**Hand-over note: visit to a garden-centre chain**

The chain wants a four-burner gas barbecue on a cart, with a hinged lid, for households that cook on a patio and have only bottled gas. It would take 20,000 a year, flat-packed for the buyer to put together with hand tools.

What they asked for:

- **Gas:** butane or propane through the customer's 30 mbar regulator and 8 mm hose. The cylinder stands on the ground to the cook's right. At least 8 kW in all on either gas, each burner set separately. A 50 N tug on the hose must not strain the gas joints.
- **Lighting:** no matches needed, but a match must work if the igniter fails.
- **Cooking:** at least 0.17 m² of main cooking surface, 750 to 1000 mm above the ground, carrying 10 kg. Cooked food must keep warm under the shut lid, and the cook wants to read the heat without opening it.
- **Lid:** opens with one hand and stays open by itself.
- **Putting things down:** 10 kg on each side of the cooking area, anywhere on the surface, without damage or tipping. Another 10 kg, spread out, lower down.
- **Size with the lid shut:** at most 1300 mm wide, 550 mm deep and 1150 mm high. At most 28 kg without the cylinder.
- **Carton:** no piece or ready-built unit longer than 750 mm.
- **Moving:** one person, over paving, lifting no more than 100 N. It must not roll away during cooking.
- **Ground:** must not tip on a 10 degree slope.
- **Cleaning:** fat is caught, and can be taken away without lifting out the cooking surface.
- **Weather:** it stands outdoors, in rain too.
- **Standard:** EN 498 for outdoor LPG barbecues.

Processes and suppliers are open.

---

**What the brief loads**

Three cases size the cart: 100 N at the tip of a side shelf, the lift that rolls it, and a shove on the open lid. I budget 24.2 kg, or about 237 N. The gas side is sized by propane, which gives less heat than butane through the same jet at 30 mbar.

**A firebox hung between four posts**

The firebox is 628 mm wide and 332 mm deep over its rim, with the controls in front. It could sit on a table frame, but that adds a ring of rails. I hang it between the posts instead, so the legs also set its width. The flat heads of the posts' rivet nuts hold it 1 mm off their powder coat.

A one-piece leg would be over 800 mm long, too long for the 750 mm carton. I split all four at 412 mm. A steel channel inside each seam backs the 1 mm tube walls where the M5 bolts squeeze them. The side rails bridge the seam with screws 52 mm above and below it. The legs are 40 x 20 x 1 mm tube, sawn and drilled in a jig. The wall is too thin for a thread, so they take rivet nuts or through bolts. Two front panels and the bottom shelf keep the frame square.

Four castors would roll in every direction, but they need brakes during cooking. Two 154 mm wheels and two plain feet need none on level ground. The cart is lifted at the shelf tip away from the wheels, 570 mm from the middle, and the axle is 335 mm on the other side: 237 x 335 / 905 = 88 N. The wheels then carry about 75 N each, 24.4 mm outside the leg. On the 8 mm axle that is 75 x 24.4 / 50.3 = 36 MPa.

The side shelves are 1 mm sheet with deep aprons. Welded brackets of 3 mm S355MC screw to the posts' outer faces, and the shelf stays at least 1.5 mm clear of the hot firebox.

**Gas and flame**

At 30 mbar, with a discharge coefficient of 0.82, a 0.80 mm jet passes 0.82 x 0.503 mm² x √(6000/2.45) x 2.45 kg/m³ of butane. At 49.5 MJ/kg that is 2.5 kW. The same sum for propane gives 2.2 kW, or 8.8 kW from four. A 0.75 mm jet would give only 7.7 kW on propane, so 0.80 mm it is.

Each burner is a 20 mm stainless tube with 82 ports of 2 mm, 258 mm² in all. The jet blows through an 11 mm throat, a die-cast insert crimped into the tube, and draws air through two 12 mm holes. One screw holds the flat tail. The mouth slides on the valve's nose, because 318 mm of stainless heated by 330 K grows about 1.8 mm. There are 3 mm before it meets the valve's shoulder. With the screw out, the burner tilts and lifts away.

Four igniters would mean four electrodes and leads. I use one, at the second burner, with a 4 mm spark gap. Slit channels between the burners carry the flame to the others. A 12 mm hole in each side wall takes a long match, as the nearest burner lies 79 mm inside.

The valves are clamped on a 16 mm manifold. A 2 mm bracket, welded to it and screwed to the firebox side, takes the hose's tug. With 50 N up or down at the nipple's tip, 40 mm out, each half of the plate sees 1000 Nmm: 1000 / 24 = 42 MPa.

**Heat, fat and food**

Enamelled tents lie over the burners, spread the heat and shed fat past the ports. The four walls around the burners drip inside the rim of a tray below. The control panel blocks the tray's way to the front, so it slides out to the rear. I draw it from galvanised sheet, since folded corners would need sealing.

Two grates fill the firebox to within 4 mm of its width. Their 4 mm bars lie at a pitch of 18 mm. A 10 kg pan on eight bars gives 12.5 N x 314 / 4 / 6.28 = 156 MPa in each. Bars of 3 mm would reach about 370 MPa and bend for good. A wire rack above them is there to keep food warm.

A bright shield stands 8 mm in front of the firebox's front wall, and slots in the control panel let warm air out from behind the knobs.

**A lid that stops on its heels**

The lid turns on two shoulder screws and opens to 95 degrees. Its weight is then behind the pivots and its heels rest on two rivet heads, so it needs no stay. The stops are only 17 mm behind the pivots. With its weight midway between the front and rear legs, the cart itself starts to tip at about 237 x 175 / 1300 = 32 N on the open handle, so with nothing standing on it the stops never see much more. That push gives 32 x 385 / 17 / 2 = 360 N on each, and somewhat over 400 N with the lid's weight. With 40 kg spread over the cart it tips at 629 x 175 / 1300 = 85 N, which puts about 1000 N on each stop; their strength for that must still be worked out. A 2 mm doubler backs each heel, and a 3 mm hinge plate backs each rivet and pivot.

The handle is stainless tube on moulded bakelite spacers. A bought thermometer sits in the roof.

**Making 20,000 a year**

Most of the sheet pieces are DC01, 0.6 to 1.0 mm thick, pierced and blanked from coil and then flanged. That asks for one bend radius, relieved corners and holes clear of bends. The 3 mm shelf brackets are pierced after bending, as their holes come within 3.3 mm of the bend. The volume pays for drawing dies for the lid caps and tray, and for moulds for the polypropylene wheels and the knobs. Cool sheet is powder coated; the firebox and lid get heat-resistant silicone paint. Grates and rack are bent wire, resistance-welded and chromed. I buy valves, jets, igniter, electrode, thermometer, feet, bumpers and fasteners.

**Order of assembly**

The factory welds and paints the firebox, then fits the electrode, the shield, the leak-tested gas train with its panel, and the burners last. It also builds the lid and sets the nuts and joiners in the legs. The buyer joins the lower legs with the bottom shelf, adds rear rail, lower panel, posts and side rails, and lowers the firebox onto four finger-tight bolts. Then come the upper panel, side shelves, axle and wheels, tents, grates, rack, lid and tray.

**Check against the brief**

- Heat: 10 kW on butane, met by calculation. The 8.8 kW on propane rests on an assumed discharge coefficient, so the flow must be measured, and the jet enlarged if it gives under 8 kW. Propane cooks about 12% weaker at 30 mbar. Each burner has its own valve, and the hose leaves on the cook's right, both met.
- Hose tug: 42 MPa in the bracket for a tug up or down; other directions, and tightness under the tug, to be tested.
- Lighting: igniter and match holes provided, but a common match is too short for them, so a match holder must be added; cross-lighting to be tested.
- Cooking surface: met, 0.19 m² at 880 mm. Its 10 kg is met cold; hot, to be tested.
- Warm food: a rack is provided; its temperature is to be tested.
- Heat reading: met, by the thermometer.
- Lid: stays open at 95 degrees, met. Lifting force estimated at 15 N, to be tested.
- Side shelves: tipping met, at worst 100 N x 245 mm = 24.5 Nm against 79 Nm. Strength of the brackets met by calculation. In 2 mm sheet I estimate 135 MPa with the load shared between front and rear, but a pot at a corner loads one almost alone, up to 2 x 135 = 270 MPa, and DC01 may yield from about 140 MPa. So the brackets are 3 mm S355MC, which yields from 355 MPa: 270 x (2/3)² = 120 MPa. The corner load is still to be tested.
- Lower shelf: met, 59 MPa counting its two lips alone.
- Size: met, 1160 x 480 x 1045 mm shut, which leaves 70 mm behind the wheels, or 117 mm behind the rear legs, for the support. With the lid open it is about 540 mm deep.
- Mass: estimated at 24 kg, to be weighed.
- Carton: met; the longest unit is the firebox with its hose tail, about 670 mm. Hand tools: met, with a cross-head screwdriver, 8 mm spanner, 4 mm hex key and hammer.
- Moving: 88 N by calculation, met if the mass holds. Rolling over paving is to be tested. The feet brake it on the level; on the uphill side on a 10 degree slope they carry only about 30% of the weight, as its centre is some 760 mm up, and need friction of about tan 10° / 0.3 = 0.6. Polyethylene is unlikely to give that, so they must get rubber soles, and the wheels a brake if those slip.
- Slope: estimated to tip at about 13 degrees with the lid shut; to be tested, also with it open.
- Cleaning: met, the tray pulls out to the rear.
- Rain: coated or plated steel and drained long legs; corrosion to be tested.
- EN 498: to be tested. No temperature behind the heat shield is known yet.

The weakest point is the 350 mm footprint. A shove of about 32 N on the open lid lifts the front legs. Rear legs set further back would cure that, but they would then stand behind the firebox sides that hang on them. A warning won't hold up a hot barbecue, so before release the cart needs support behind its rear legs that still lets it roll; the knobs reach 258 mm in front of the middle, so the 550 mm depth limit allows 292 mm behind it, or at most 237 x 292 / 1300 = 53 N. Whether that is enough must be tried with the lid open, and the lift, the axle and the lid stops must be worked out again. Until then steadiness with the lid open is missed: the model has no support behind the rear legs yet.

design.py (build123d, millimetres) builds the pieces and their assembly, and ends with product, the parts list, where each made piece names the folder of its shop programs. Its other words: bodies: what moves as one, the first standing still; joins: how the copies of a body hold; joints: a tree, each at 0 in the pose drawn; after: joints that move first; holds_by: the pair that keeps a setting, or hand, or load; flexible: thin and springy; stops: copies that meet at the end of a range; cables: drawn only; order: each copy with the way it comes from, and how far; show: about six seconds of the product at work; comes_out: pulls right out; carries: the load of its use; yearly: how many are made in a year; spec: the ratings, loads, sizes and flows of such a product; turn: leaves its place by turning. Part 1 of 2:

FILE: design.py
"""Four-burner gas barbecue on a cart. Its rear is at -y; the cook stands at +y."""
from math import atan2, cos, degrees, pi, radians, sin, tan

from build123d import *


LEFT, RIGHT, REAR, FRONT = -1, 1, -1, 1
BOTH = (-1, 1)
CORNERS = [(side, end) for end in BOTH for side in BOTH]
UP, DOWN = (Align.CENTER, Align.CENTER, Align.MIN), (Align.CENTER, Align.CENTER, Align.MAX)

# Sheet and screw holes
THIN, SHEET, THICK = 0.6, 0.8, 1.0
BEND_R = 1
FLANGE, LIP, TAB = 20, 12, 15  # bolted flange, stiffening lip, spot-welded tab
M4_HOLE, M5_HOLE, M6_HOLE, RIVET_HOLE = 4.5, 6, 6.6, 3.1
M4_NUT_HOLE, M6_NUT_HOLE = 6, 8  # for the collars of DIN 929 weld nuts
RIVET_NUT_HOLE, RIVET_NUT_SINK = 7.1, 8  # M5 rivet nut, and the countersink in which its head lies flush
STAND_OFF = 1  # the flat heads of the posts' rivet nuts hold the hot firebox off their powder coat

# Cart: heights above the floor
SPAN, DEPTH = 315, 175  # from the middle to the legs' inner side faces, and to their front and rear faces
LEG_W, LEG_D, LEG_WALL, LEG_R = 40, 20, 1, 2
LEG_X, LEG_Y = SPAN + LEG_W / 2, DEPTH - LEG_D / 2
FOOT_H, SHORT_LEG_Z, SEAM_Z, LEG_TOP = 5, 50, 412, 868.5
FOOT_DEEP, DRAIN_D = 13, 5  # rain leaves each plugged leg level with the plug's rim
SPLICE_ZS = (SEAM_Z - 20, SEAM_Z + 20)
JOINER_ZS, JOINER_T, JOINER_PLAY = (-64, 40), 1.5, 0.25
REAR_RAIL_H, SIDE_RAIL_H, RAIL_SCREW_DZ = 60, 130, 52
RAIL_SCREW_X = SPAN + LEG_W - FLANGE / 2
BOTTOM_Z = 121
BOTTOM_SCREW_Z = BOTTOM_Z - FLANGE / 2
PANEL_SEAM_Z, PANEL_TOP = 446, 714
PANEL_SCREW_ZS = (145, 467, 690)
BOX_BOLT_Z = 724
BOX_SCREW_Z, SHELF_SCREW_ZS = 795, (814, 854)
BOLT_ZS = (*SPLICE_ZS, BOX_BOLT_Z)
LEG_NUTS = {  # rivet nuts: the leg's face, and (side, end, height) of each
    "Rail": ("broad", [(s, e, SEAM_Z + k * RAIL_SCREW_DZ) for s, e in CORNERS for k in BOTH]),
    "Panel": ("inner", [(s, FRONT, z) for z in PANEL_SCREW_ZS for s in BOTH]),
    "Bottom": ("inner", [(s, e, BOTTOM_SCREW_Z) for s, e in CORNERS]),
    "Shelf": ("outer", [(s, e, z) for z in SHELF_SCREW_ZS for s, e in CORNERS]),
    "Post": ("inner", [(s, e, BOX_BOLT_Z) for s, e in CORNERS] + [(s, REAR, BOX_SCREW_Z) for s in BOTH])}

# Side shelves
SHELF_Z, SHELF_TIP = 870, 580
SHELF_GAP, APRON_GAP = 3, 1.5  # air between the shelf and the hot firebox
BRACKET_T, BRACKET_W, BRACKET_H = 3, 25, 58
APRON_ROOT, APRON_TIP, APRON_R, APRON_PLAY = 70, 37, 22, 0.3
SLOT_L, SLOT_W, SLOT_X, SLOT_ROWS, SLOT_ROW_PITCH, SLOT_COUNT, SLOT_PITCH = 26, 5, 10, 5, 15.5, 8, 45

# Wheels: z along the axle, from the middle of the tread
AXLE_D, AXLE_HOLE, AXLE_CHAMFER, WHEEL_PLAY = 8, 8.5, 0.7, 0.4
WHEEL_R, TYRE_R, TYRE_HALF, TYRE_WALL, LUG_COUNT, LUG_W, LUG_FOOT = 77, 75, 20, 3, 48, 5.5, 65
WELL_R, SPOKE_COUNT, SPOKE_H = 55, 8, 16
HUB_R, HUB_IN, HUB_OUT = 7, 24, 6
HUB_CAP_R, HUB_CAP_WALL, HUB_CAP_RISE = 57, 1.6, 2.5
RING_LIP_Z, BEAD_R, BEAD_Z = 6, HUB_CAP_R + 0.5, 4.4  # the tyre ring's lip, and the hub cap's barbs behind it
CATCH_COUNT, CATCH_W, CATCH_L, PRY_W = 6, 14, 16, 6  # the hub cap's springy legs, and a notch for a screwdriver
TONGUE_R, TONGUE_H, TONGUE_BARB, BARB_ZS = 73.25, 6, 0.5, (3.1, 3.6)  # snaps the tyre's halves together for good
WHEEL_Y = DEPTH + WHEEL_PLAY + HUB_IN
AXLE_L = 2 * (WHEEL_Y + HUB_OUT + WHEEL_PLAY + 4)

# Firebox: z from its rim
RIM_Z = 890
BOX_X, BOX_H, BOX_FRONT = SPAN - STAND_OFF, 175, 157
INNER_X = BOX_X - THICK
CHEEK_X, CHEEK_H, CHEEK_FRONT, CHEEK_LEDGE = 296.5, 64, -48, 22  # the upstand that carries the lid and the rack
MATCH_D, MATCH_Z = 12, -108  # hole for lighting by match
CORNER_H, CORNER_FOOT_W = 108, 7
REAR_PANEL_X, REAR_PANEL_ZS, REAR_PANEL_LIP = 296, (-20, 65), 8
RIVET_X, RIVET_ZS = 278, (10, 52)
RIB_L, RIB_W, RIB_R, RIB_H, RIB_Z = 56, 7, 3, 1, 28  # pressed into the rear panel, under its rivets
GRATE_Z, TENT_Z, BURNER_Z, RUNNER_Z = -19, -72, -116, -172
FRONT_WALL_Y, FRONT_STEP_Y, FRONT_FOOT_Z = 135, 148, -153
SHIELD_X, SHIELD_GAP, SHIELD_ZS, SHIELD_SCREW = 280, 8, (-148, -30), (290, -95)
BACK_TOP_Y, BACK_FOOT_Y, BACK_LEDGE_Y = -160, -140, -111
LEDGE_L, LEDGE_W, LEDGE_XS, KEEPER_X, KEEPER_H = 580, 24, (20, 52), 30, 8  # x from a burner, whose tail lifts out between them
STOP_X, STOP_Y, STOP_D = 304.5, -164, 4  # the rivet on whose head the open lid's heel lands
BUMPER_X, BUMPER_Y, BUMPER_HOLE = 307, 135, 5
TRAY_L, TRAY_W, TRAY_H, TRAY_R, TRAY_PLAY = 605, 270, 14, 8, 1.5
TRAY_STOP_Y, TRAY_STOP_XS, RUNNER_L, RUNNER_Y, DRIP_LAP = 145, (262, 282), 256, 5, 7.5

# Burners and what lies over them
BURNER_XS = (-225, -75, 75, 225)
BURNER_D, BURNER_WALL, BURNER_L, TAIL_L, TAIL_HOLE_AT = 20, 0.6, 318, 24, 12
BURNER_SLOT_W, BURNER_SLOT_H = 23, 38  # room for a burner to tilt off its valve
THROAT_D, THROAT_AT, VENTURI_IN, VENTURI_OUT = 11, 29, 7, 36
AIR_D, AIR_AT = 12, 15
PORT_D, PORT_AT, PORT_PITCH, PORT_COUNT, PORT_ANGLE = 2, 90, 5, 36, 70
CROSS_ANGLES = (-46, -23, 0, 23, 46)  # ports that carry the flame over the tube, at the electrode and at the channels
CHANNEL_AT, CHANNEL_W, CHANNEL_H, CHANNEL_SLIT, CHANNEL_PLAY = 260, 16, 15, 3, 1.5
CHANNEL_FOOT_W, CHANNEL_SCREW_Y = 36, -119
CHANNEL_XS = [(a + b) / 2 for a, b in zip(BURNER_XS, BURNER_XS[1:])]
TENT_W, TENT_H, TENT_L, TENT_VENT_D = 90, 26, 276, 6
GRATE_W, GRATE_L, GRATE_X, GRATE_Y, FRAME_D, FRAME_R, BAR_D, BAR_COUNT = 306, 314, 156, -13, 5, 10, 4, 16  # the pair fills the firebox, under its rim
BAR_L = GRATE_L + BAR_D
RACK_W, RACK_L, RACK_Y, RACK_FRAME_D = 578, 94, -111, 4
RACK_WIRE_D, RACK_RUNS, RACK_PITCH, RACK_OVER, WIRE_R = 3, 23, 24, 6, 6
GUARD_L, GUARD_H, GUARD_PEG = 564, 14, 11
GUARD_Y = RACK_Y - (RACK_L + RACK_FRAME_D + RACK_WIRE_D) / 2

# Control panel and gas train
FASCIA_Y, FASCIA_TOP, FASCIA_SHOULDER_Y, FASCIA_KNEE = 230, -16, 198, -45  # the cook's side
FASCIA_SCREW_Y, FASCIA_SCREW_ZS = FASCIA_Y - 13, (-60, -116, -160)  # on the left, the lower two also hold the manifold's bracket
VENT_L, VENT_W, VENT_Y, VENT_PITCH, VENT_COUNT = 30, 5, 178, 45, 12  # let the warm air out from behind the knobs
VALVE_Y, VALVE_SCREW_X = FASCIA_Y - SHEET, 15
INLET_AT, MOUTH_AT, JET_AT = 22, 45, 51  # behind the valve's front plate
SPINDLE_D, SPINDLE_FLAT, SPINDLE_OUT, KNOB_PUSH, KNOB_TURN = 6, 4.6, 18, 3, 180  # standard gas tap spindle, 6 mm with a flat
JET_D = 0.8  # 2.5 kW on butane at 30 mbar, or on propane at 37
MANIFOLD_D, MANIFOLD_WALL, MANIFOLD_DROP, MANIFOLD_XS, OUTLET_D = 16, 1.5, 22, (-328, 255), 6.2
MANIFOLD_Y, MANIFOLD_Z, MANIFOLD_GAP = VALVE_Y - INLET_AT, BURNER_Z - MANIFOLD_DROP, MANIFOLD_D + 2
STEADY_W, STEADY_H, STEADY_T = 36, 62, 2  # the manifold's bracket
GASKET_FREE, GASKET_T = 2, 1.6  # squeezed a fifth when the clamp's ears seat on the valve
CLAMP_L, CLAMP_W, CLAMP_T, CLAMP_RISE, CLAMP_SCREW_Y = 42, 14, 1.5, 5, 16
KNOB_D, GRIP_D, KNOB_H, KNOB_WALL, KNOB_GAP, KNOB_BORE_H, KNOB_LEAD = 44, 32, 22, 2, 6.5, 11.5, 4
CLIP_T, TICK_R, TICK_L, TICK_W = 0.3, 27, 5, 1.5
IGNITER_Z, IGNITER_DEEP, IGNITER_TRAVEL, NUT_WALL = -158, 64, 8, 1.5  # low, in the air that flows in
EARTH_TAB_X, EARTH_X, EARTH_Z = 5, 40, -138
SPARK_GAP = 4
ELECTRODE_ROD = 7  # ceramic diameter
ELECTRODE_UP = 30  # ceramic above z = 0
ELECTRODE_DOWN = 25  # ceramic below z = 0
ELECTRODE_WIRE = 2.5  # sparking wire's diameter
ELECTRODE_TIP = 12  # height of the wire's bend above the ceramic
ELECTRODE_BEND = 6  # reach of the bent tip from the axis
ELECTRODE_PLUG = 4  # round terminal's diameter
ELECTRODE_PLUG_L = 9  # terminal's length
ELECTRODE_PITCH = 15  # screw hole from the axis
ELECTRODE_HOLE = 4.3  # screw hole
ELECTRODE_WIDE = 12  # bracket width
ELECTRODE_T = 1.2  # bracket thickness
ELECTRODE = (Pos(BURNER_XS[1], FRONT_WALL_Y, BURNER_Z) * Rot(Y=PORT_ANGLE - 90) * Rot(X=90)
             * Pos(X=BURNER_D / 2 + SPARK_GAP + ELECTRODE_BEND))  # beside the second burner, facing its first port
MOUTH_Y, TAIL_Z = VALVE_Y - MOUTH_AT, BURNER_Z - BURNER_WALL
TAIL_SCREW_Y = MOUTH_Y - BURNER_L + TAIL_HOLE_AT
BACK_LEAN = atan2(BACK_FOOT_Y - BACK_TOP_Y, GRATE_Z - TAIL_Z)
NIPPLE_BORE, NIPPLE_SPIGOT = 5, 8
NIPPLE = [(6.45, NIPPLE_SPIGOT), (6.45, 0), (8, 0), (8, -4), (4.75, -4), (4.75, -7), (4, -8), (4, -12), (4.75, -13), (4.75, -14),
          (4, -18), (4, -19), (4.75, -20), (4.75, -21), (3.75, -27)]  # (r, z): tail for 8 mm LPG hose

# Lid: y and z from its pivot
PIVOT_Y, PIVOT_Z, PIVOT_D, PIVOT_HOLE, PIVOT_L, LID_OPEN = -147, 29, 8, 8.4, 16, 95
HINGE_T, HINGE_L, HINGE_H, PIVOT_WASHER_T = 3, 50, 46, 1.6
DOUBLER_T, DOUBLER_W, DOUBLER_ZS = 2, 14, (2, 42)  # backs the heel where it lands
LID_X, CAP_DEPTH, CAP_EDGE_R, SKIN_X = 313.5, 15, 4, 309
LID_REAR, LID_FRONT, LID_BOTTOM, SKIN_REAR_Z, SKIN_FRONT_Z, SKIN_LIP = -25, 309, -22, 60, -27, 9
LID_ROOF = [(LID_FRONT, 39), (145, 122), (LID_REAR, 113)]
ROOF_RS, NOSE_R, HEEL_R = (30, 500, 35), 5, 22
EMBOSS_INSET, EMBOSS_DEPTH, EMBOSS_RS = 19, 2.4, (10, 22, 420, 20, 32)
HANDLE_D, HANDLE_WALL, HANDLE_X, HANDLE_Z, HANDLE_OUT, HANDLE_R, SPACER_H = 16, 1, 190, 2, 66, 40, 10
SPACER_D, STIFFENER_ZS, STIFFENER_T = 36, (-19.5, 19), 1.5  # a channel leads the handle's load into both caps
DIAL_D, DIAL_H, NECK_D, NECK_H, STEM_D, STEM_HOLE = 52, 10, 22, 7, 8, 8.5
ROOF_SLOPES = [atan2(a[1] - b[1], a[0] - b[0]) for a, b in zip(LID_ROOF, LID_ROOF[1:])]
CROWN = (Pos(0, *LID_ROOF[1]) * Rot(X=degrees(sum(ROOF_SLOPES) / 2))
         * Pos(Z=ROOF_RS[1] * (1 - 1 / cos((ROOF_SLOPES[0] - ROOF_SLOPES[1]) / 2)) - SHEET))  # the middle of the roof's arc


def at(x, y, z, way):
    """A place whose z axis points along way."""
    return Location(Plane((x, y, z), z_dir=way))


def shifted(points, by):
    """The corners of a path that runs so far to the left of points."""
    path = [Vector(p) for p in points]
    lefts = [(b - a).normalized().rotate(Axis.Z, 90) for a, b in zip(path, path[1:])]
    return [p + (m + n) * (by / (1 + m.dot(n))) for p, m, n in zip(path, lefts[:1] + lefts, lefts + lefts[-1:])]


def strip(plane, points, start, end, t, radii=None):
    """Sheet bent along points, on the left of them, from start to end along the plane's normal."""
    with BuildPart() as sheet:
        with BuildSketch(plane.offset(start)):
            with BuildLine():
                FilletPolyline(*shifted(points, t / 2), radius=[r + t / 2 for r in radii] if radii else BEND_R + t / 2)
            trace(line_width=t)
        extrude(amount=end - start, dir=plane.z_dir)
    return sheet.part


def pan(length, width, lip, t, holes=()):
    """A panel on z = 0 with a flange at each end and a lip at each side; holes: (y, d) in both flanges."""
    x, y, back = length / 2, width / 2, BEND_R + t
    with BuildPart() as panel:
        add(strip(Plane.XZ, [(-x, FLANGE), (-x, 0), (x, 0), (x, FLANGE)], back - y, y - back, t))
        add(strip(Plane.YZ, [(-y, lip), (-y, 0), (y, 0), (y, lip)], back - x, x - back, t))
        for place, d in holes:
            with Locations(at(0, place, FLANGE / 2, (1, 0, 0))):
                Hole(d / 2)
    return panel.part


def turned(*points):
    """A solid of revolution about z through points (r, z)."""
    with BuildPart() as solid:
        with BuildSketch(Plane.XZ):
            with BuildLine():
                Polyline(*points, close=True)
            make_face()
        revolve(axis=Axis.Z)
    return solid.part


def wire(points, radius, d, wall=0):
    """Rod or tube bent through points."""
    with BuildPart() as rod:
        with BuildLine() as way:
            FilletPolyline(*points, radius=radius)
        with BuildSketch(Plane(points[0], z_dir=Vector(points[1]) - Vector(points[0]))):
            Circle(d / 2)
            if wall:
                Circle(d / 2 - wall, mode=Mode.SUBTRACT)
        sweep(path=way.wire())
    return rod.part


def pinched_end(d, wall, flat):
    """A tube's end pressed shut: flat from z = 0, round again at z = flat + 1.2 d."""
    wide, rounded = pi * (d - wall) / 2 + wall, flat + 1.2 * d
    with BuildPart() as end:
        with BuildSketch():
            SlotOverall(wide, 2 * wall)
        extrude(amount=flat)
        for inset, mode in ((0, Mode.ADD), (wall - 0.02, Mode.SUBTRACT)):
            with BuildSketch(Plane.XY.offset(flat)):
                SlotOverall(wide - 2 * inset, 2 * (wall - inset))
            with BuildSketch(Plane.XY.offset(rounded)):
                SlotOverall(d - 2 * inset + 0.01, d - 2 * inset)
            loft(ruled=True, mode=mode)
    return end.part


# Cart

def nut_seat(face, side, end):
    """A rivet nut's (x, y) from the leg's middle, and the way that its head faces."""
    if face == "broad":
        return (side * (RAIL_SCREW_X - LEG_X), -end * LEG_D / 2), (0, -end, 0)
    way = side if face == "outer" else -side
    return (way * LEG_W / 2, 0), (way, 0, 0)


def leg_holes(low, high, side, end):
    """(place, way, diameter, depth, countersink) of the holes in the leg half between two heights."""
    holes = [((side * LEG_W / 2, 0, z), (-side, 0, 0), M5_HOLE, LEG_W + 4 if z in SPLICE_ZS else 5, 0) for z in BOLT_ZS]
    for kind, (face, nuts) in LEG_NUTS.items():
        place, way = nut_seat(face, side, end)
        holes += [((*place, z), -Vector(way), RIVET_NUT_HOLE, 5, 0 if kind == "Post" else RIVET_NUT_SINK) for s, e, z in nuts if (s, e) == (side, end)]
    if side == RIGHT:
        holes += [((0, -LEG_D / 2, WHEEL_R), (0, 1, 0), AXLE_HOLE, LEG_D + 4, 0)]
    else:
        holes += [((0, -end * LEG_D / 2, FOOT_H + FOOT_DEEP + DRAIN_D / 2), (0, end, 0), DRAIN_D, 5, 0)]
    return [((x, y, z - low), *rest) for (x, y, z), *rest in holes if low < z < high]


def make_leg(low, high, side, end):
    with BuildPart() as leg:
        with BuildSketch():
            RectangleRounded(LEG_W, LEG_D, LEG_R)
            offset(amount=-LEG_WALL, mode=Mode.SUBTRACT)
        extrude(amount=high - low)
        for place, way, d, depth, sink in leg_holes(low, high, side, end):
            with Locations(at(*place, way)):
                Cylinder(d / 2, depth, align=UP, mode=Mode.SUBTRACT)
                if sink:
                    Cone(sink / 2, 0, sink / 2, align=UP, mode=Mode.SUBTRACT)
    return leg.part


def make_joiner():
    """A channel that the side rail's lower rivet nut holds in the leg; its flanges back the bolted walls. Origin: the leg's seam."""
    x, y = LEG_W / 2 - LEG_WALL - JOINER_PLAY, LEG_D / 2 - LEG_WALL
    tip = y - 2 * JOINER_PLAY
    with BuildPart() as joiner:
        add(strip(Plane.XY, [(-x, tip), (-x, -y), (x, -y), (x, tip)], *JOINER_ZS, JOINER_T))
        with Locations(*[at(0, 0, z - SEAM_Z, (1, 0, 0)) for z in SPLICE_ZS]):
            Hole(M5_HOLE / 2)
        with Locations(*[at(s * (RAIL_SCREW_X - LEG_X), 0, -RAIL_SCREW_DZ, (0, 1, 0)) for s in BOTH]):
            Hole(RIVET_NUT_HOLE / 2)
    return joiner.part


def make_side_rail():
    return pan(2 * (DEPTH - LEG_D), SIDE_RAIL_H, LIP, SHEET, [(s * RAIL_SCREW_DZ, M5_HOLE) for s in BOTH])


def make_rear_rail():
    return pan(2 * SPAN, REAR_RAIL_H, LIP, SHEET, [(z - SEAM_Z, M5_HOLE) for z in SPLICE_ZS])


def make_bottom_shelf():
    return pan(2 * SPAN, 2 * DEPTH, FLANGE, THICK, [(s * LEG_Y, M5_HOLE) for s in BOTH])


def front_panel(low, high):
    holes = [(z - (low + high) / 2, M5_HOLE) for z in PANEL_SCREW_ZS + SPLICE_ZS if low < z < high]
    return pan(2 * SPAN, high - low, FLANGE, THIN, holes)


def make_lower_panel():
    return front_panel(BOTTOM_Z, PANEL_SEAM_Z)


def make_upper_panel():
    return front_panel(PANEL_SEAM_Z, PANEL_TOP)


def make_side_shelf():
    """Origin: the top, at the firebox's side. The aprons lie outside the posts; the tip, by which the cart is lifted, has a return."""
    x, y, back = SHELF_TIP - BOX_X, DEPTH + APRON_PLAY + THICK, BEND_R + THICK
    root = LEG_W + THICK
    with BuildPart() as shelf:
        add(strip(Plane.YZ, [(y, -APRON_ROOT), (y, 0), (-y, 0), (-y, -APRON_ROOT)], APRON_GAP, x - back, THICK))
        Box(2 * (SHELF_GAP + back), 2 * (DEPTH - LEG_D), FLANGE, mode=Mode.SUBTRACT)
        with BuildSketch(Plane.XZ) as taper:
            Polygon((root, -APRON_ROOT), (root, -APRON_ROOT - 5), (x + 5, -APRON_ROOT - 5), (x + 5, -back), (x - back, -back), (x - back, -APRON_TIP), align=None)
            fillet(taper.vertices().sort_by_distance((x - back, -APRON_TIP))[0], APRON_R)
        extrude(amount=y, both=True, mode=Mode.SUBTRACT)
        add(strip(Plane.XZ, [(x - 8, -FLANGE), (x, -FLANGE), (x, 0), (x / 2, 0)], back - y, y - back, THICK))
        add(strip(Plane.XZ, [(x / 2, 0), (SHELF_GAP, 0), (SHELF_GAP, -FLANGE)], FLANGE + 3 - y, y - FLANGE - 3, THICK))
        with BuildSketch():
            for row in range(SLOT_ROWS):
                with Locations((SLOT_X + row * SLOT_ROW_PITCH, 0)), GridLocations(0, SLOT_PITCH, 1, SLOT_COUNT - row % 2):
                    SlotOverall(SLOT_L, SLOT_W, rotation=90)
        extrude(amount=-THICK, mode=Mode.SUBTRACT)
    return shelf.part


def make_shelf_bracket():
    """Welded inside an apron and screwed to the post's outer face. Origin: the post's corner, midway between the screws."""
    with BuildPart() as bracket:
        add(strip(Plane.XY, [(BRACKET_W, APRON_PLAY), (0, APRON_PLAY), (0, -LEG_D)], -BRACKET_H / 2, BRACKET_H / 2, BRACKET_T))
        with Locations(*[at(0, -LEG_D / 2, z - sum(SHELF_SCREW_ZS) / 2, (1, 0, 0)) for z in SHELF_SCREW_ZS]):
            Hole(M5_HOLE / 2)
    return bracket.part


def make_axle():
    with BuildPart() as axle:
        Cylinder(AXLE_D / 2, AXLE_L)
        chamfer(axle.edges().filter_by(GeomType.CIRCLE), AXLE_CHAMFER)
    return axle.part

def tyre_half(inner):
    """Half a hollow tyre with its lugs, open toward z = 0; inner: the points (r, z) that close its section."""
    with BuildPart() as tyre:
        with BuildSketch(), PolarLocations((WHEEL_R + LUG_FOOT + 2) / 2, LUG_COUNT):
            Rectangle(WHEEL_R + 2 - LUG_FOOT, LUG_W)
        extrude(amount=TYRE_HALF + 1, taper=2)
        Cylinder(WHEEL_R + 1, 1.5, align=UP)  # the rib round the middle of the tread
        for r, h, round_r, mode in ((WHEEL_R, TYRE_HALF + 0.8, 8, Mode.INTERSECT), (TYRE_R, TYRE_HALF, 7, Mode.ADD)):
            with BuildSketch(Plane.XZ) as section:
                Polygon((0, 0), (r, 0), (r - 0.6, h), (0, h), align=None)
                fillet(section.vertices().sort_by_distance((r, h))[0], round_r)
            revolve(axis=Axis.Z, mode=mode)
        with BuildSketch(Plane.XZ) as hollow:
            r, h = TYRE_R - TYRE_WALL, TYRE_HALF - TYRE_WALL
            Polygon((r, 0), (r - 0.5, h), *inner, align=None)
            fillet(hollow.vertices().sort_by_distance((r, h))[0], 7 - TYRE_WALL)
        revolve(axis=Axis.Z, mode=Mode.SUBTRACT)
    return tyre.part


def tongue(bore, length):
    """The tyre ring's barbed tongue, pointing to +z."""
    r, crest = TONGUE_R, [(TONGUE_R + TONGUE_BARB, z) for z in BARB_ZS]
    return turned((bore, 0), (r, 0), (r, BARB_ZS[0] - 0.3), *crest, (r - 0.2, TONGUE_H), (r - 0.25, length), (bore + 0.1, length))


def make_wheel():
    with BuildPart() as wheel:
        add(tyre_half([(WELL_R + TYRE_WALL, TYRE_HALF - TYRE_WALL), (WELL_R + TYRE_WALL - 0.4, 0)]))
        with Locations((0, 0, TYRE_WALL)):
            Cone(WELL_R - 0.4, WELL_R, TYRE_HALF - TYRE_WALL, align=UP, mode=Mode.SUBTRACT)
        with BuildSketch(), PolarLocations(WELL_R / 2 + 1.5, SPOKE_COUNT):
            Rectangle(WELL_R - 1, 2)
        extrude(amount=SPOKE_H, taper=1)
        add(turned((0, -HUB_OUT), (HUB_R - 0.2, -HUB_OUT), (HUB_R, 0), (HUB_R - 0.4, HUB_IN), (0, HUB_IN)))
        bore = AXLE_D / 2 + 0.2
        add(turned((0, -HUB_OUT), (bore + 0.06, -HUB_OUT), (bore, 0), (bore + 0.22, HUB_IN), (0, HUB_IN)), mode=Mode.SUBTRACT)
        add(tongue(TYRE_R - 2 * TYRE_WALL, TONGUE_H + 0.3), mode=Mode.SUBTRACT)
    return wheel.part


def make_tyre_ring():
    """The outer half of the tyre; the hub cap snaps behind its inner lip."""
    lip = HUB_CAP_R + 2
    with BuildPart() as ring:
        add(tyre_half([(lip + 0.2, TYRE_HALF - TYRE_WALL), (lip, RING_LIP_Z), (0, RING_LIP_Z), (0, 0)]))
        Cone(HUB_CAP_R - 0.2, HUB_CAP_R + 0.2, TYRE_HALF, align=UP, mode=Mode.SUBTRACT)
        add(Rot(X=180) * tongue(TYRE_R - TYRE_WALL, TONGUE_H))
    return ring.part


def hub_cap_form():
    """The hub cap as a solid. The barb's back slopes at 45 degrees, so that the cap can be prised off."""
    r = HUB_CAP_R - 0.2
    with BuildPart() as form:
        with BuildSketch(Plane.XZ):
            with BuildLine():
                crown = TangentArc((0, TYRE_HALF + HUB_CAP_RISE), (r - 0.2, TYRE_HALF), tangent=(1, 0))
                Polyline(crown @ 1, (r, RING_LIP_Z + 0.1), (BEAD_R, RING_LIP_Z + 0.1 + r - BEAD_R), (BEAD_R, BEAD_Z), (r - 0.3, 0), (0, 0), crown @ 0)
            make_face()
        revolve(axis=Axis.Z)
    return form.part


def make_hub_cap():
    r = HUB_CAP_R - 0.2 - HUB_CAP_WALL
    with BuildPart() as cap:
        with BuildSketch(Plane.XY.offset(CATCH_L)), PolarLocations(r, CATCH_COUNT):
            Rectangle(CATCH_W, CATCH_W)
        extrude(amount=-CATCH_L, taper=3)
        with Locations((0, 0, CATCH_L)):
            Cylinder(BEAD_R, TYRE_HALF, align=UP)
        add(hub_cap_form(), mode=Mode.INTERSECT)
        with BuildSketch(Plane.XZ) as hollow:
            with BuildLine():
                under = TangentArc((0, TYRE_HALF + HUB_CAP_RISE - 2), (r - 0.2, TYRE_HALF - 1.8), tangent=(1, 0))
                Polyline(under @ 1, (r + 0.1, 0), (0, 0), under @ 0)
            make_face()
            fillet(hollow.vertices().sort_by_distance(under @ 1)[0], 1)
        revolve(axis=Axis.Z, mode=Mode.SUBTRACT)
        with BuildSketch(Plane.XY.offset(CATCH_L)), Locations((0, HUB_CAP_R)):
            Rectangle(PRY_W, 2.4)
        extrude(amount=TYRE_HALF - CATCH_L + 1, taper=1, mode=Mode.SUBTRACT)
    return cap.part


# Firebox

def make_firebox_side(side):
    back = BEND_R + THICK
    rear = back - DEPTH
    with BuildPart() as wall:
        add(strip(Plane.XZ, [(BOX_X, -BOX_H), (BOX_X, 0), (CHEEK_X + BEND_R, 0)], -BOX_FRONT, -rear, THICK))
        add(strip(Plane.XZ, [(STOP_X, 0), (CHEEK_X, 0), (CHEEK_X, CHEEK_H), (CHEEK_X - CHEEK_LEDGE, CHEEK_H)], -CHEEK_FRONT, -rear, THICK))
        add(strip(Plane.XY, [(BOX_X - FLANGE, -DEPTH), (BOX_X, -DEPTH), (BOX_X, 0)], -BOX_H, -back, THICK))
        add(strip(Plane.XY, [(RIVET_X - 8, -DEPTH), (CHEEK_X, -DEPTH), (CHEEK_X, CHEEK_FRONT)], 4, CHEEK_H - 4, THICK))
        with Locations((BOX_X - CORNER_FOOT_W, -DEPTH, -CORNER_H)):
            Box(FLANGE, 2 * back, BOX_H, align=(Align.MAX, Align.CENTER, Align.MAX), mode=Mode.SUBTRACT)
        with BuildSketch(Plane.YZ.offset(INNER_X)):
            Polygon((BOX_FRONT, -BOX_H), (FASCIA_Y, -BOX_H), (FASCIA_Y, FASCIA_KNEE), (FASCIA_SHOULDER_Y, FASCIA_TOP), (BOX_FRONT, FASCIA_TOP), align=None)
        extrude(amount=THICK)
        with BuildSketch(Plane.YZ.offset(BOX_X)):
            with Locations(*[(e * LEG_Y, BOX_BOLT_Z - RIM_Z + 5 / 2) for e in BOTH]):
                RectangleRounded(M5_HOLE, FLANGE, 2, align=(Align.CENTER, Align.MAX))  # open slots that drop onto the posts' bolts
            holes = [(-LEG_Y, BOX_SCREW_Z - RIM_Z, M5_HOLE), (PIVOT_Y, PIVOT_Z, M6_HOLE), (MOUTH_Y - CHANNEL_AT, MATCH_Z, MATCH_D)]
            for y, z, d in holes + [(FASCIA_SCREW_Y, z, M4_HOLE) for z in FASCIA_SCREW_ZS]:
                with Locations((y, z)):
                    Circle(d / 2)
            if side == LEFT:
                with Locations((MANIFOLD_Y - MANIFOLD_GAP / 2, MANIFOLD_Z)):
                    RectangleRounded(2 * FLANGE, MANIFOLD_GAP, 3, align=(Align.MIN, Align.CENTER))
        extrude(amount=CHEEK_X - THICK - BOX_X, mode=Mode.SUBTRACT)
        for place, d in (((STOP_X, STOP_Y), STOP_D + 0.2), ((BUMPER_X, BUMPER_Y), BUMPER_HOLE), ((GUARD_L / 2, GUARD_Y, CHEEK_H), 2 * RACK_WIRE_D)):
            with Locations(place):
                Hole(d / 2, depth=back)
        with Locations(*[at(RIVET_X, -DEPTH, z, (0, 1, 0)) for z in RIVET_ZS]):
            Hole(RIVET_HOLE / 2, depth=back)
    return wall.part if side == RIGHT else wall.part.mirror(Plane.YZ)


def make_hinge_plate(side):
    """An angle inside the cheek and under the rim: it takes the pivot's nut and the lid stop."""
    x = CHEEK_X - THICK
    with BuildPart() as plate:
        add(strip(Plane.XZ, [(INNER_X - 1.5, -THICK), (x, -THICK), (x, HINGE_H)], -PIVOT_Y - HINGE_L / 2, HINGE_L / 2 - PIVOT_Y, HINGE_T, [BEND_R + THICK]))
        with Locations(at(x, PIVOT_Y, PIVOT_Z, (1, 0, 0))):
            Hole(M6_NUT_HOLE / 2)
        with Locations((STOP_X, STOP_Y)):
            Hole(STOP_D / 2 + 0.1)
    return plate.part if side == RIGHT else plate.part.mirror(Plane.YZ)


def burner_slots():
    """In (x, z): the ways for the burners through the front wall and the heat shield."""
    with BuildSketch() as slots, Locations(*[(x, BURNER_Z + (BURNER_SLOT_H - BURNER_SLOT_W) / 2) for x in BURNER_XS]):
        SlotOverall(BURNER_SLOT_H, BURNER_SLOT_W, rotation=90)
    return slots.sketch


def make_front_wall():
    """Its lower edge drips into the tray, which runs on under it to two stops."""
    x, y, foot = INNER_X - BEND_R - THICK, FRONT_WALL_Y, FRONT_FOOT_Z - BEND_R - THICK
    section = [(BOX_FRONT, -THICK), (FRONT_STEP_Y, -THICK), (FRONT_STEP_Y, GRATE_Z), (y, GRATE_Z), (y, FRONT_FOOT_Z)]
    stop = strip(Plane.YZ, [(y, BURNER_Z), (y, foot), (TRAY_STOP_Y, foot), (TRAY_STOP_Y, RUNNER_Z)], *TRAY_STOP_XS, THICK)
    with BuildPart() as wall:
        add(strip(Plane.YZ, section, -x, x, THICK))
        add(strip(Plane.XY, [(-INNER_X, y + TAB), (-INNER_X, y), (INNER_X, y), (INNER_X, y + TAB)], FRONT_FOOT_Z, GRATE_Z - TAB, THICK))
        add([stop, stop.mirror(Plane.YZ)])
        with BuildSketch(Plane.XZ.offset(-y)):
            add(burner_slots())
            with Locations(*[(s * SHIELD_SCREW[0], SHIELD_SCREW[1]) for s in BOTH]):
                Circle(M4_NUT_HOLE / 2)
        extrude(amount=-THICK, mode=Mode.SUBTRACT)
        with Locations(ELECTRODE):
            Hole((ELECTRODE_ROD + 1) / 2, depth=2)
            with Locations((ELECTRODE_PITCH, 0)):
                Hole(M4_NUT_HOLE / 2, depth=2)
    return wall.part


def make_heat_shield():
    """Bright sheet between the front wall and the controls, open above and below; slots in its feet let the wall grow."""
    y, (screw_x, screw_z) = FRONT_WALL_Y + THICK, SHIELD_SCREW
    half = [(SHIELD_X, y + SHIELD_GAP), (SHIELD_X, y), (SHIELD_X + FLANGE, y)]
    with BuildPart() as shield:
        add(strip(Plane.XY, [(-u, v) for u, v in half[::-1]] + half, *SHIELD_ZS, THIN))
        with BuildSketch(Plane.XZ.offset(-y)):
            add(burner_slots())
            with Locations(*[(s * screw_x, screw_z) for s in BOTH]):
                SlotOverall(M4_HOLE + 2.5, M4_HOLE)
            with Locations((ELECTRODE.position.X, ELECTRODE.position.Z)):
                Circle(5)
            with Locations((EARTH_X, EARTH_Z)):
                Circle(M4_HOLE / 2)
        extrude(amount=-SHIELD_GAP - THIN, mode=Mode.SUBTRACT)
    return shield.part


def make_back_wall():
    x, y = INNER_X - BEND_R - THICK, 2 * THICK - DEPTH
    section = [(BACK_LEDGE_Y, TAIL_Z), (BACK_FOOT_Y, TAIL_Z), (BACK_TOP_Y, GRATE_Z), (y, GRATE_Z), (y, -3)]
    slope = Plane((0, BACK_FOOT_Y, TAIL_Z), x_dir=(1, 0, 0), z_dir=(0, -sin(BACK_LEAN), cos(BACK_LEAN)))
    with BuildPart() as wall:
        add(strip(Plane.YZ, section, -x, x, THICK))
        add(strip(slope, [(-INNER_X, TAB), (-INNER_X, -THICK), (INNER_X, -THICK), (INNER_X, TAB)], LIP, GRATE_Z - TAIL_Z - LIP, THICK))
        with Locations(*[(x, TAIL_SCREW_Y, TAIL_Z) for x in BURNER_XS], *[(x, CHANNEL_SCREW_Y, TAIL_Z) for x in CHANNEL_XS]):
            Hole(M4_NUT_HOLE / 2, depth=2)
    return wall.part


def make_rear_panel(ribs=True):
    (low, high), y = REAR_PANEL_ZS, -DEPTH - RIB_H - SHEET
    x = CHEEK_X - 3
    with BuildPart() as panel:
        add(strip(Plane.YZ, [(y + REAR_PANEL_LIP, high), (y, high), (y, low)], -x, x, SHEET))
        with Locations((0, y, low)):
            Box(2 * REAR_PANEL_X, SHEET, high - low - BEND_R - SHEET, align=(Align.CENTER, Align.MIN, Align.MIN))
        for face, mode in ((y + SHEET, Mode.ADD), (y, Mode.SUBTRACT)) if ribs else ():
            with BuildSketch(Plane.ZX.offset(face)), Locations(*[(RIB_Z, s * RIVET_X) for s in BOTH]):
                RectangleRounded(RIB_L + 2 * RIB_H, RIB_W + 2 * RIB_H, RIB_R + RIB_H)
            extrude(amount=RIB_H, taper=45, mode=mode)
        with Locations(*[at(s * RIVET_X, y, z, (0, 1, 0)) for s in BOTH for z in RIVET_ZS]):
            Hole(RIVET_HOLE / 2, depth=3)
    return panel.part


def make_ledge(lean):
    """A rest with a keeper under each eave of each tent. Origin: on the wall, which leans back by lean."""
    inner, outer = LEDGE_XS
    rest = strip(Plane.YZ, [(-TAB * sin(lean), TAB * cos(lean)), (0, 0), (LEDGE_W - BEND_R - SHEET, 0)], inner, outer, SHEET)
    rest += strip(Plane.YZ, [(LEDGE_W / 2, 0), (LEDGE_W, 0), (LEDGE_W, SHEET + KEEPER_H)], inner, KEEPER_X, SHEET)
    with BuildPart() as ledge:
        with Locations(Rot(X=degrees(lean)) * Pos(Z=TAB)):
            Box(LEDGE_L, SHEET, TAB - 3, align=(Align.CENTER, Align.MIN, Align.MAX))
        with Locations(*[(x, 0) for x in BURNER_XS]):
            add([rest, rest.mirror(Plane.YZ)])
    return ledge.part


def make_runner():
    x = TRAY_L / 2 + TRAY_PLAY + SHEET
    section = [(x - TAB, 0), (x, 0), (x, TAB), (INNER_X, TAB), (INNER_X, 2 * TAB)]
    return strip(Plane.XZ, section, -RUNNER_L / 2, RUNNER_L / 2, SHEET)


def make_drip_lip():
    """Sheds the side wall's fat into the tray, and holds the drawn tray down. Origin: as the runner's."""
    section = [(TRAY_L / 2 - DRIP_LAP, TRAY_H + 2), (INNER_X, 2 * TAB + 3), (INNER_X, 3 * TAB + 3)]
    return strip(Plane.XZ, section, -RUNNER_L / 2, RUNNER_L / 2, SHEET)


def tray_form(inset):
    with BuildPart() as form:
        with BuildSketch(Plane.XY.offset(inset)):
            RectangleRounded(TRAY_L - 2 * inset, TRAY_W - 2 * inset, TRAY_R - inset)
        extrude(amount=TRAY_H - inset)
        fillet(form.edges().group_by(Axis.Z)[0], 3 - inset)
    return form.part


def make_drip_tray():
    with BuildPart() as tray:
        add(tray_form(0))
        add(tray_form(THIN), mode=Mode.SUBTRACT)
    return tray.part


# Cooking pieces

def burner_holes():
    """(from the mouth, degrees from the top, diameter) of the holes in one wall."""
    ports = [(PORT_AT + k * PORT_PITCH, s * PORT_ANGLE, PORT_D) for s in BOTH for k in range(PORT_COUNT)]
    ports += [(along, angle, PORT_D) for along in (PORT_AT, CHANNEL_AT) for angle in CROSS_ANGLES]
    return ports + [(AIR_AT, s * 90, AIR_D) for s in BOTH]


def make_burner():
    """Origin: the mouth; the tube runs toward -y."""
    with BuildPart() as burner:
        with BuildSketch(Plane.XZ):
            Circle(BURNER_D / 2)
            Circle(BURNER_D / 2 - BURNER_WALL, mode=Mode.SUBTRACT)
        extrude(amount=BURNER_L - TAIL_L - 1.2 * BURNER_D)
        add([Pos(Y=-along) * Rot(Y=angle) * Cylinder(d / 2, BURNER_D, align=UP, mode=Mode.PRIVATE) for along, angle, d in burner_holes()], mode=Mode.SUBTRACT)
        add(Pos(Y=-BURNER_L) * Rot(X=-90) * pinched_end(BURNER_D, BURNER_WALL, TAIL_L))
        with Locations((0, TAIL_HOLE_AT - BURNER_L)):
            Hole(M4_HOLE / 2)
    return burner.part


def make_venturi():
    """Slides into the burner behind its air holes; the tube is then crimped onto both its tapers. Origin: the throat; the gas flows toward -z."""
    r, throat = BURNER_D / 2 - BURNER_WALL - 0.1, THROAT_D / 2
    return turned((r - 1.3, VENTURI_IN), (r - 0.3, VENTURI_IN), (r, 0), (r - 0.6, -VENTURI_OUT), (r - 1.6, -VENTURI_OUT), (throat, 0), (throat + 0.4, 2.5))


def make_carry_over():
    """A flash tube between two burners: their ports blow into its ends, and the flame runs along its slit.
    One screw holds its foot, so both ends are free to grow. Origin: under its middle."""
    x, y = (BURNER_XS[1] - BURNER_XS[0] - BURNER_D) / 2 - CHANNEL_PLAY, CHANNEL_W / 2
    screw = CHANNEL_SCREW_Y - MOUTH_Y + CHANNEL_AT
    with BuildPart() as channel:
        add(strip(Plane.YZ, [(-y, 0), (y, 0), (y, CHANNEL_H), (-y, CHANNEL_H), (-y, THIN + CHANNEL_SLIT)], -x, x, THIN))
        Box(CHANNEL_FOOT_W, 8 - screw, THIN, align=(Align.CENTER, Align.MAX, Align.MIN))
        with Locations((0, screw)):
            Hole(M4_HOLE / 2)
    return channel.part


def make_heat_tent():
    with BuildPart() as tent:
        add(strip(Plane.XZ, [(-TENT_W / 2, 0), (0, TENT_H), (TENT_W / 2, 0)], -TENT_L / 2, TENT_L / 2, THIN))
        for s in BOTH:
            with Locations(Plane((s * TENT_W / 3, 0, TENT_H / 3), x_dir=(0, 1, 0), z_dir=(s * TENT_H, 0, TENT_W / 2))), GridLocations(TENT_L / 8, 0, 7, 1):
                Hole(TENT_VENT_D / 2, depth=2)
    return tent.part


def frame_way(width, length):
    """A closed frame whose ends meet on a side that lies on a ledge."""
    x, y = width / 2, length / 2
    return [(0.25, -y, 0), (x, -y, 0), (x, y, 0), (-x, y, 0), (-x, -y, 0), (-0.25, -y, 0)]  # butt-welded there, but drawn open


def make_grate_frame():
    return wire(frame_way(GRATE_W, GRATE_L), FRAME_R, FRAME_D)


def make_grate_bar():
    with BuildPart() as bar:
        Cylinder(BAR_D / 2, BAR_L)
    return bar.part


def make_rack_frame():
    return wire(frame_way(RACK_L, RACK_W), WIRE_R, RACK_FRAME_D)


def rack_wire_way():
    y = RACK_L / 2 + RACK_OVER
    return [((k - (RACK_RUNS - 1) / 2) * RACK_PITCH, s * y * (-1) ** k, 0) for k in range(RACK_RUNS) for s in BOTH]


def make_rack_wire():
    return wire(rack_wire_way(), WIRE_R, RACK_WIRE_D)


def rack_guard_way():
    """Its ends peg the rack into the cheeks."""
    return [(-GUARD_L / 2, 0, -GUARD_PEG), (-GUARD_L / 2, 0, GUARD_H), (GUARD_L / 2, 0, GUARD_H), (GUARD_L / 2, 0, -GUARD_PEG)]


def make_rack_guard():
    return wire(rack_guard_way(), WIRE_R, RACK_WIRE_D)

# Control panel and gas train

def make_control_panel():
    x, y = INNER_X - BEND_R - SHEET, FASCIA_Y
    section = [(y - LIP, -BOX_H), (y, -BOX_H), (y, FASCIA_KNEE), (FASCIA_SHOULDER_Y, FASCIA_TOP), (FRONT_STEP_Y + 2, FASCIA_TOP)]
    with BuildPart() as panel:
        add(strip(Plane.YZ, section, -x, x, SHEET))
        add(strip(Plane.XY, [(INNER_X, y - FLANGE), (INNER_X, y), (-INNER_X, y), (-INNER_X, y - FLANGE)], 3 - BOX_H, FASCIA_KNEE - 3, SHEET))
        with BuildSketch(Plane.XZ.offset(-y)):
            with Locations(*[(x, BURNER_Z) for x in BURNER_XS]):
                Circle(SPINDLE_D / 2 + 2)
                with GridLocations(2 * VALVE_SCREW_X, 0, 2, 1):
                    Circle(M4_HOLE / 2)
                with PolarLocations(TICK_R, 3, -90, 270):
                    SlotOverall(TICK_L, TICK_W)  # pierced ticks for low, full and off
            with Locations((0, IGNITER_Z)):
                Circle(16.3 / 2)  # for the igniter's M16 x 1.5 barrel
        extrude(amount=SHEET, mode=Mode.SUBTRACT)
        with Locations(*[at(0, FASCIA_SCREW_Y, z, (1, 0, 0)) for z in FASCIA_SCREW_ZS]):
            Hole(M4_NUT_HOLE / 2)
        with BuildSketch(Plane.YZ.offset(-INNER_X)), Locations((MANIFOLD_Y, MANIFOLD_Z)):
            RectangleRounded(MANIFOLD_GAP, MANIFOLD_GAP, 3)
        extrude(amount=SHEET, mode=Mode.SUBTRACT)
        with BuildSketch(Plane.XY.offset(FASCIA_TOP)), Locations((0, VENT_Y)), GridLocations(VENT_PITCH, 0, VENT_COUNT, 1):
            SlotOverall(VENT_L, VENT_W)
        extrude(amount=-SHEET, mode=Mode.SUBTRACT)
    return panel.part


def make_manifold():
    """A disc shuts one end; the other leaves by the firebox's left side, where the cylinder stands."""
    with BuildPart() as manifold:
        with BuildSketch(Plane.YZ.offset(MANIFOLD_XS[0])):
            Circle(MANIFOLD_D / 2)
            Circle(MANIFOLD_D / 2 - MANIFOLD_WALL, mode=Mode.SUBTRACT)
        extrude(amount=MANIFOLD_XS[1] - MANIFOLD_XS[0])
        with Locations(*[(x, 0) for x in BURNER_XS]):
            Cylinder(OUTLET_D / 2, MANIFOLD_D, align=UP, mode=Mode.SUBTRACT)
    return manifold.part


def make_manifold_bracket():
    """Leads the hose's pull into the firebox's side, past the valves' seals. Origin: the manifold's axis."""
    with BuildPart() as bracket:
        with BuildSketch():
            with Locations((FASCIA_Y - 1 - STEADY_W / 2 - MANIFOLD_Y, 0)):
                RectangleRounded(STEADY_W, STEADY_H, 5)
            Circle(MANIFOLD_D / 2 + 0.1, mode=Mode.SUBTRACT)
            with Locations(*[(FASCIA_SCREW_Y - MANIFOLD_Y, z - MANIFOLD_Z) for z in FASCIA_SCREW_ZS[1:]]):
                Circle(M4_HOLE / 2, mode=Mode.SUBTRACT)
        extrude(amount=STEADY_T)
    return bracket.part


def make_manifold_disc():
    with BuildPart() as disc:
        Cylinder(MANIFOLD_D / 2, MANIFOLD_WALL, align=UP)
    return disc.part


def make_hose_nipple():
    return turned((NIPPLE_BORE / 2, NIPPLE_SPIGOT), *NIPPLE, (NIPPLE_BORE / 2, NIPPLE[-1][1]))


def make_valve_clamp():
    """A cradle under the manifold. Origin: the manifold's axis."""
    r = MANIFOLD_D / 2
    half = [(CLAMP_L / 2, CLAMP_RISE), (r + 0.2, CLAMP_RISE), (r + 0.2, -r)]
    with BuildPart() as clamp:
        add(strip(Plane.YZ, half + [(-y, z) for y, z in half[::-1]], -CLAMP_W / 2, CLAMP_W / 2, CLAMP_T, [CLAMP_T, r - 2, r - 2, CLAMP_T]))
        with GridLocations(0, 2 * CLAMP_SCREW_Y, 1, 2):
            Hole(M4_HOLE / 2)
    return clamp.part


def spindle_section(grow, flat_in=0):
    with BuildSketch() as section:
        Circle(SPINDLE_D / 2 + grow)
        with Locations((0, SPINDLE_FLAT + grow - flat_in)):
            Rectangle(SPINDLE_D, SPINDLE_D, mode=Mode.SUBTRACT)
    return section.sketch


def make_knob():
    """Origin: the skirt's edge; the pointer and the spindle's flat face +y."""
    r, grip, w = KNOB_D / 2, GRIP_D / 2, KNOB_WALL
    with BuildPart() as knob:
        add(turned((0, 0), (r, 0), (r - 0.2, 2), (grip, 6), (grip - 1, KNOB_H), (0, KNOB_H)))
        fillet(knob.edges().group_by(Axis.Z)[-1], 3)
        with BuildSketch(Plane.XY.offset(1)), PolarLocations(grip - 0.8, 12, 15):
            Circle(1.6)
        extrude(amount=KNOB_H - 5, taper=3)
        with BuildSketch(Plane.XY.offset(1)), Locations((0, grip + 1)):
            Rectangle(2.4, 7)
        extrude(amount=KNOB_H - 5, taper=1.5)
        add(turned((5.3, 0), (r - w, 0), (r - w - 0.1, 0.8), (grip - w, 4.8), (grip - w - 0.9, KNOB_H - w - 1), (grip - w - 2, KNOB_H - w), (5.6, KNOB_H - w)), mode=Mode.SUBTRACT)
        with BuildSketch():
            add(spindle_section(CLIP_T))
        extrude(amount=KNOB_BORE_H, mode=Mode.SUBTRACT)
        Cone(SPINDLE_D / 2 + CLIP_T + 0.3, SPINDLE_D / 2 + CLIP_T + 0.05, KNOB_LEAD, align=UP, mode=Mode.SUBTRACT)
        with Locations((0, -0.4)):
            Cone(2.25, 2, KNOB_H - w, align=UP, mode=Mode.SUBTRACT)  # cores the hub beyond the spindle
    return knob.part


# Lid

def lid_outline(inset, radii):
    start = (LID_FRONT / 2, LID_BOTTOM)
    way = [start, (LID_FRONT, LID_BOTTOM), *LID_ROOF, (LID_REAR, LID_BOTTOM), start]
    with BuildSketch() as outline:
        with BuildLine():
            FilletPolyline(*shifted(way, inset)[1:-1], radius=radii, close=True)
        make_face()
    return outline.sketch


def cap_form(inset, side):
    """The lid end cap as a solid, from its outer face at x = 0, less inset all round."""
    with BuildPart() as form:
        with BuildSketch(Plane.YZ.offset(-inset)):
            add(lid_outline(inset, [r - inset for r in (NOSE_R, *ROOF_RS, HEEL_R)]))
        extrude(amount=inset - CAP_DEPTH, dir=(1, 0, 0))
        fillet(form.edges().group_by(Axis.X)[-1], CAP_EDGE_R - inset)
        for deep in (0, EMBOSS_DEPTH):
            slide = deep - inset * tan(radians(45 / 2))  # the emboss wall slopes at 45 degrees
            with BuildSketch(Plane.YZ.offset(-inset - deep)):
                add(lid_outline(EMBOSS_INSET + slide, [r - slide for r in EMBOSS_RS]))
        loft(ruled=True, mode=Mode.SUBTRACT)
        border, floor = form.faces().filter_by(Plane.YZ).sort_by(Axis.X)[:0:-1]
        fillet(floor.edges(), 2 * SHEET + inset)
        fillet(border.inner_wires()[0].edges(), 3 * SHEET - inset)
    return form.part if side == RIGHT else form.part.mirror(Plane.YZ)


def make_lid_cap(side):
    with BuildPart() as cap:
        add(cap_form(0, side))
        add(cap_form(SHEET, side), mode=Mode.SUBTRACT)
        with Locations(at(0, 0, 0, (1, 0, 0))):
            Hole(PIVOT_HOLE / 2)
    return cap.part


def make_lid_doubler():
    """An angle inside the cap's rear corner. Origin: that corner, midway up the doubler."""
    half = (DOUBLER_ZS[1] - DOUBLER_ZS[0]) / 2
    return strip(Plane.XY, [(-DOUBLER_W, 0), (0, 0), (0, DOUBLER_W)], -half, half, DOUBLER_T, [DOUBLER_T])


def make_lid_skin():
    """Lies inside the caps' flanges: its section runs one sheet inside their outline."""
    section = [(LID_FRONT, LID_BOTTOM + NOSE_R), *LID_ROOF, (LID_REAR, SKIN_REAR_Z), (LID_REAR + SKIN_LIP, SKIN_REAR_Z)]
    skirt = [(LID_FRONT - SKIN_LIP, SKIN_FRONT_Z), (LID_FRONT, SKIN_FRONT_Z), (LID_FRONT, 0)]
    x = LID_X - CAP_DEPTH - 0.5
    with BuildPart() as skin:
        add(strip(Plane.YZ, shifted(section, SHEET), -SKIN_X, SKIN_X, SHEET, [*[r - 2 * SHEET for r in ROOF_RS], BEND_R]))
        add(strip(Plane.YZ, shifted(skirt, SHEET), -x, x, SHEET))
        with Locations(CROWN):
            Hole(STEM_HOLE / 2, depth=3)
        with Locations(*[at(s * HANDLE_X, LID_FRONT, HANDLE_Z, (0, 1, 0)) for s in BOTH]):
            Hole(M6_HOLE / 2, depth=3)
    return skin.part


def handle_way():
    return [(-HANDLE_X, 0, 0), (-HANDLE_X, HANDLE_OUT, 0), (HANDLE_X, HANDLE_OUT, 0), (HANDLE_X, 0, 0)]


def make_handle():
    return wire(handle_way(), HANDLE_R, HANDLE_D, HANDLE_WALL)


def make_lid_stiffener():
    (low, high), y = STIFFENER_ZS, LID_FRONT - 2 * SHEET
    with BuildPart() as stiffener:
        add(strip(Plane.YZ, [(y - LIP, low), (y, low), (y, high), (y - LIP, high)], -SKIN_X, SKIN_X, STIFFENER_T, [STIFFENER_T] * 2))
        with Locations(*[at(s * HANDLE_X, y, HANDLE_Z, (0, 1, 0)) for s in BOTH]):
            Hole(M6_HOLE / 2, depth=3)
    return stiffener.part


def make_handle_spacer():
    """Keeps the lid's heat from the handle."""
    return turned((M6_HOLE / 2, 0), (SPACER_D / 2, 0), (SPACER_D / 2 - 0.2, 3), (10, SPACER_H), (M6_HOLE / 2 + 0.2, SPACER_H))


# Bought parts

def make_screw(d, length, head_d, head_h):
    """A pan head screw with a cross recess."""
    with BuildPart() as screw:
        Cylinder(head_d / 2, head_h, align=UP)
        fillet(screw.edges().group_by(Axis.Z)[-1], 0.55 * head_h)
        add(turned((0, 0), (0, -length), (d / 2 - 0.6, -length), (d / 2, 0.6 - length), (d / 2, 0)))
        with BuildSketch(Plane.XY.offset(head_h)):
            Rectangle(0.9 * d, 0.2 * d)
            Rectangle(0.2 * d, 0.9 * d)
        extrude(amount=-0.6 * head_h, mode=Mode.SUBTRACT)
    return screw.part


def make_nut(d, flats, height, flange=0):
    with BuildPart() as nut:
        with BuildSketch():
            RegularPolygon(flats / 2, 6, major_radius=False)
        extrude(amount=height)
        if flange:
            add(turned((0, 0), (flange / 2, 0), (flange / 2, 1), (flats / 2, 1.8), (0, 1.8)))
        Hole(d / 2)
    return nut.part


def make_washer(bore, d, t):
    return turned((bore / 2, 0), (d / 2, 0), (d / 2, t), (bore / 2, t))


def make_weld_nut(d, flats, height, hole):
    """DIN 929; its collar centres it in the sheet's hole."""
    with BuildPart() as nut:
        add(make_nut(d, flats, height))
        add(turned((d / 2, 0), (d / 2, -0.65), (hole / 2 - 0.05, -0.65), (hole / 2 - 0.05, 0)))
    return nut.part


def make_rivet_nut(flush):
    r, sink = RIVET_NUT_HOLE / 2, RIVET_NUT_SINK / 2
    head = [(2.8, 0), (sink, 0), (r, r - sink)] if flush else [(2.8, STAND_OFF), (5, STAND_OFF), (5, 0), (r, 0)]
    return turned(*head, (r, -12), (2.5, -12), (2.5, -6.5), (2.8, -6.5))  # without the collar that setting folds up


def make_ring_terminal():
    with BuildPart() as lug:
        with BuildSketch():
            Circle(4)
            Rectangle(8, 4.2, align=(Align.MIN, Align.CENTER))
            Circle(4.3 / 2, mode=Mode.SUBTRACT)
        extrude(amount=1.6)
        add(at(7, 0, 2.1, (1, 0, 0)) * make_washer(2.6, 4.2, 7))
    return lug.part


def make_knob_clip():
    """Barbed into the knob; its two bowed ends spring on the spindle's flat."""
    with BuildPart() as clip:
        with BuildSketch():
            add(spindle_section(CLIP_T + 0.03))  # barbs and bow drawn as plain walls
            add(spindle_section(0, flat_in=0.2), mode=Mode.SUBTRACT)
            Rectangle(1, SPINDLE_D, align=(Align.CENTER, Align.MIN), mode=Mode.SUBTRACT)
        extrude(amount=KNOB_BORE_H - KNOB_LEAD)
    return clip.part


def make_rivet(d, grip):
    r, h = 0.875 * d, 0.6 * d
    with BuildPart() as rivet:
        with BuildSketch(Plane.XZ):
            with BuildLine():
                TangentArc((0, h), (r, 0), tangent=(1, 0))
                Polyline((r, 0), (d / 2, 0), (d / 2, -grip), (r, -grip))
                TangentArc((0, -grip - h), (r, -grip), tangent=(1, 0))
                Line((0, h), (0, -grip - h))
            make_face()
        revolve(axis=Axis.Z)
    return rivet.part
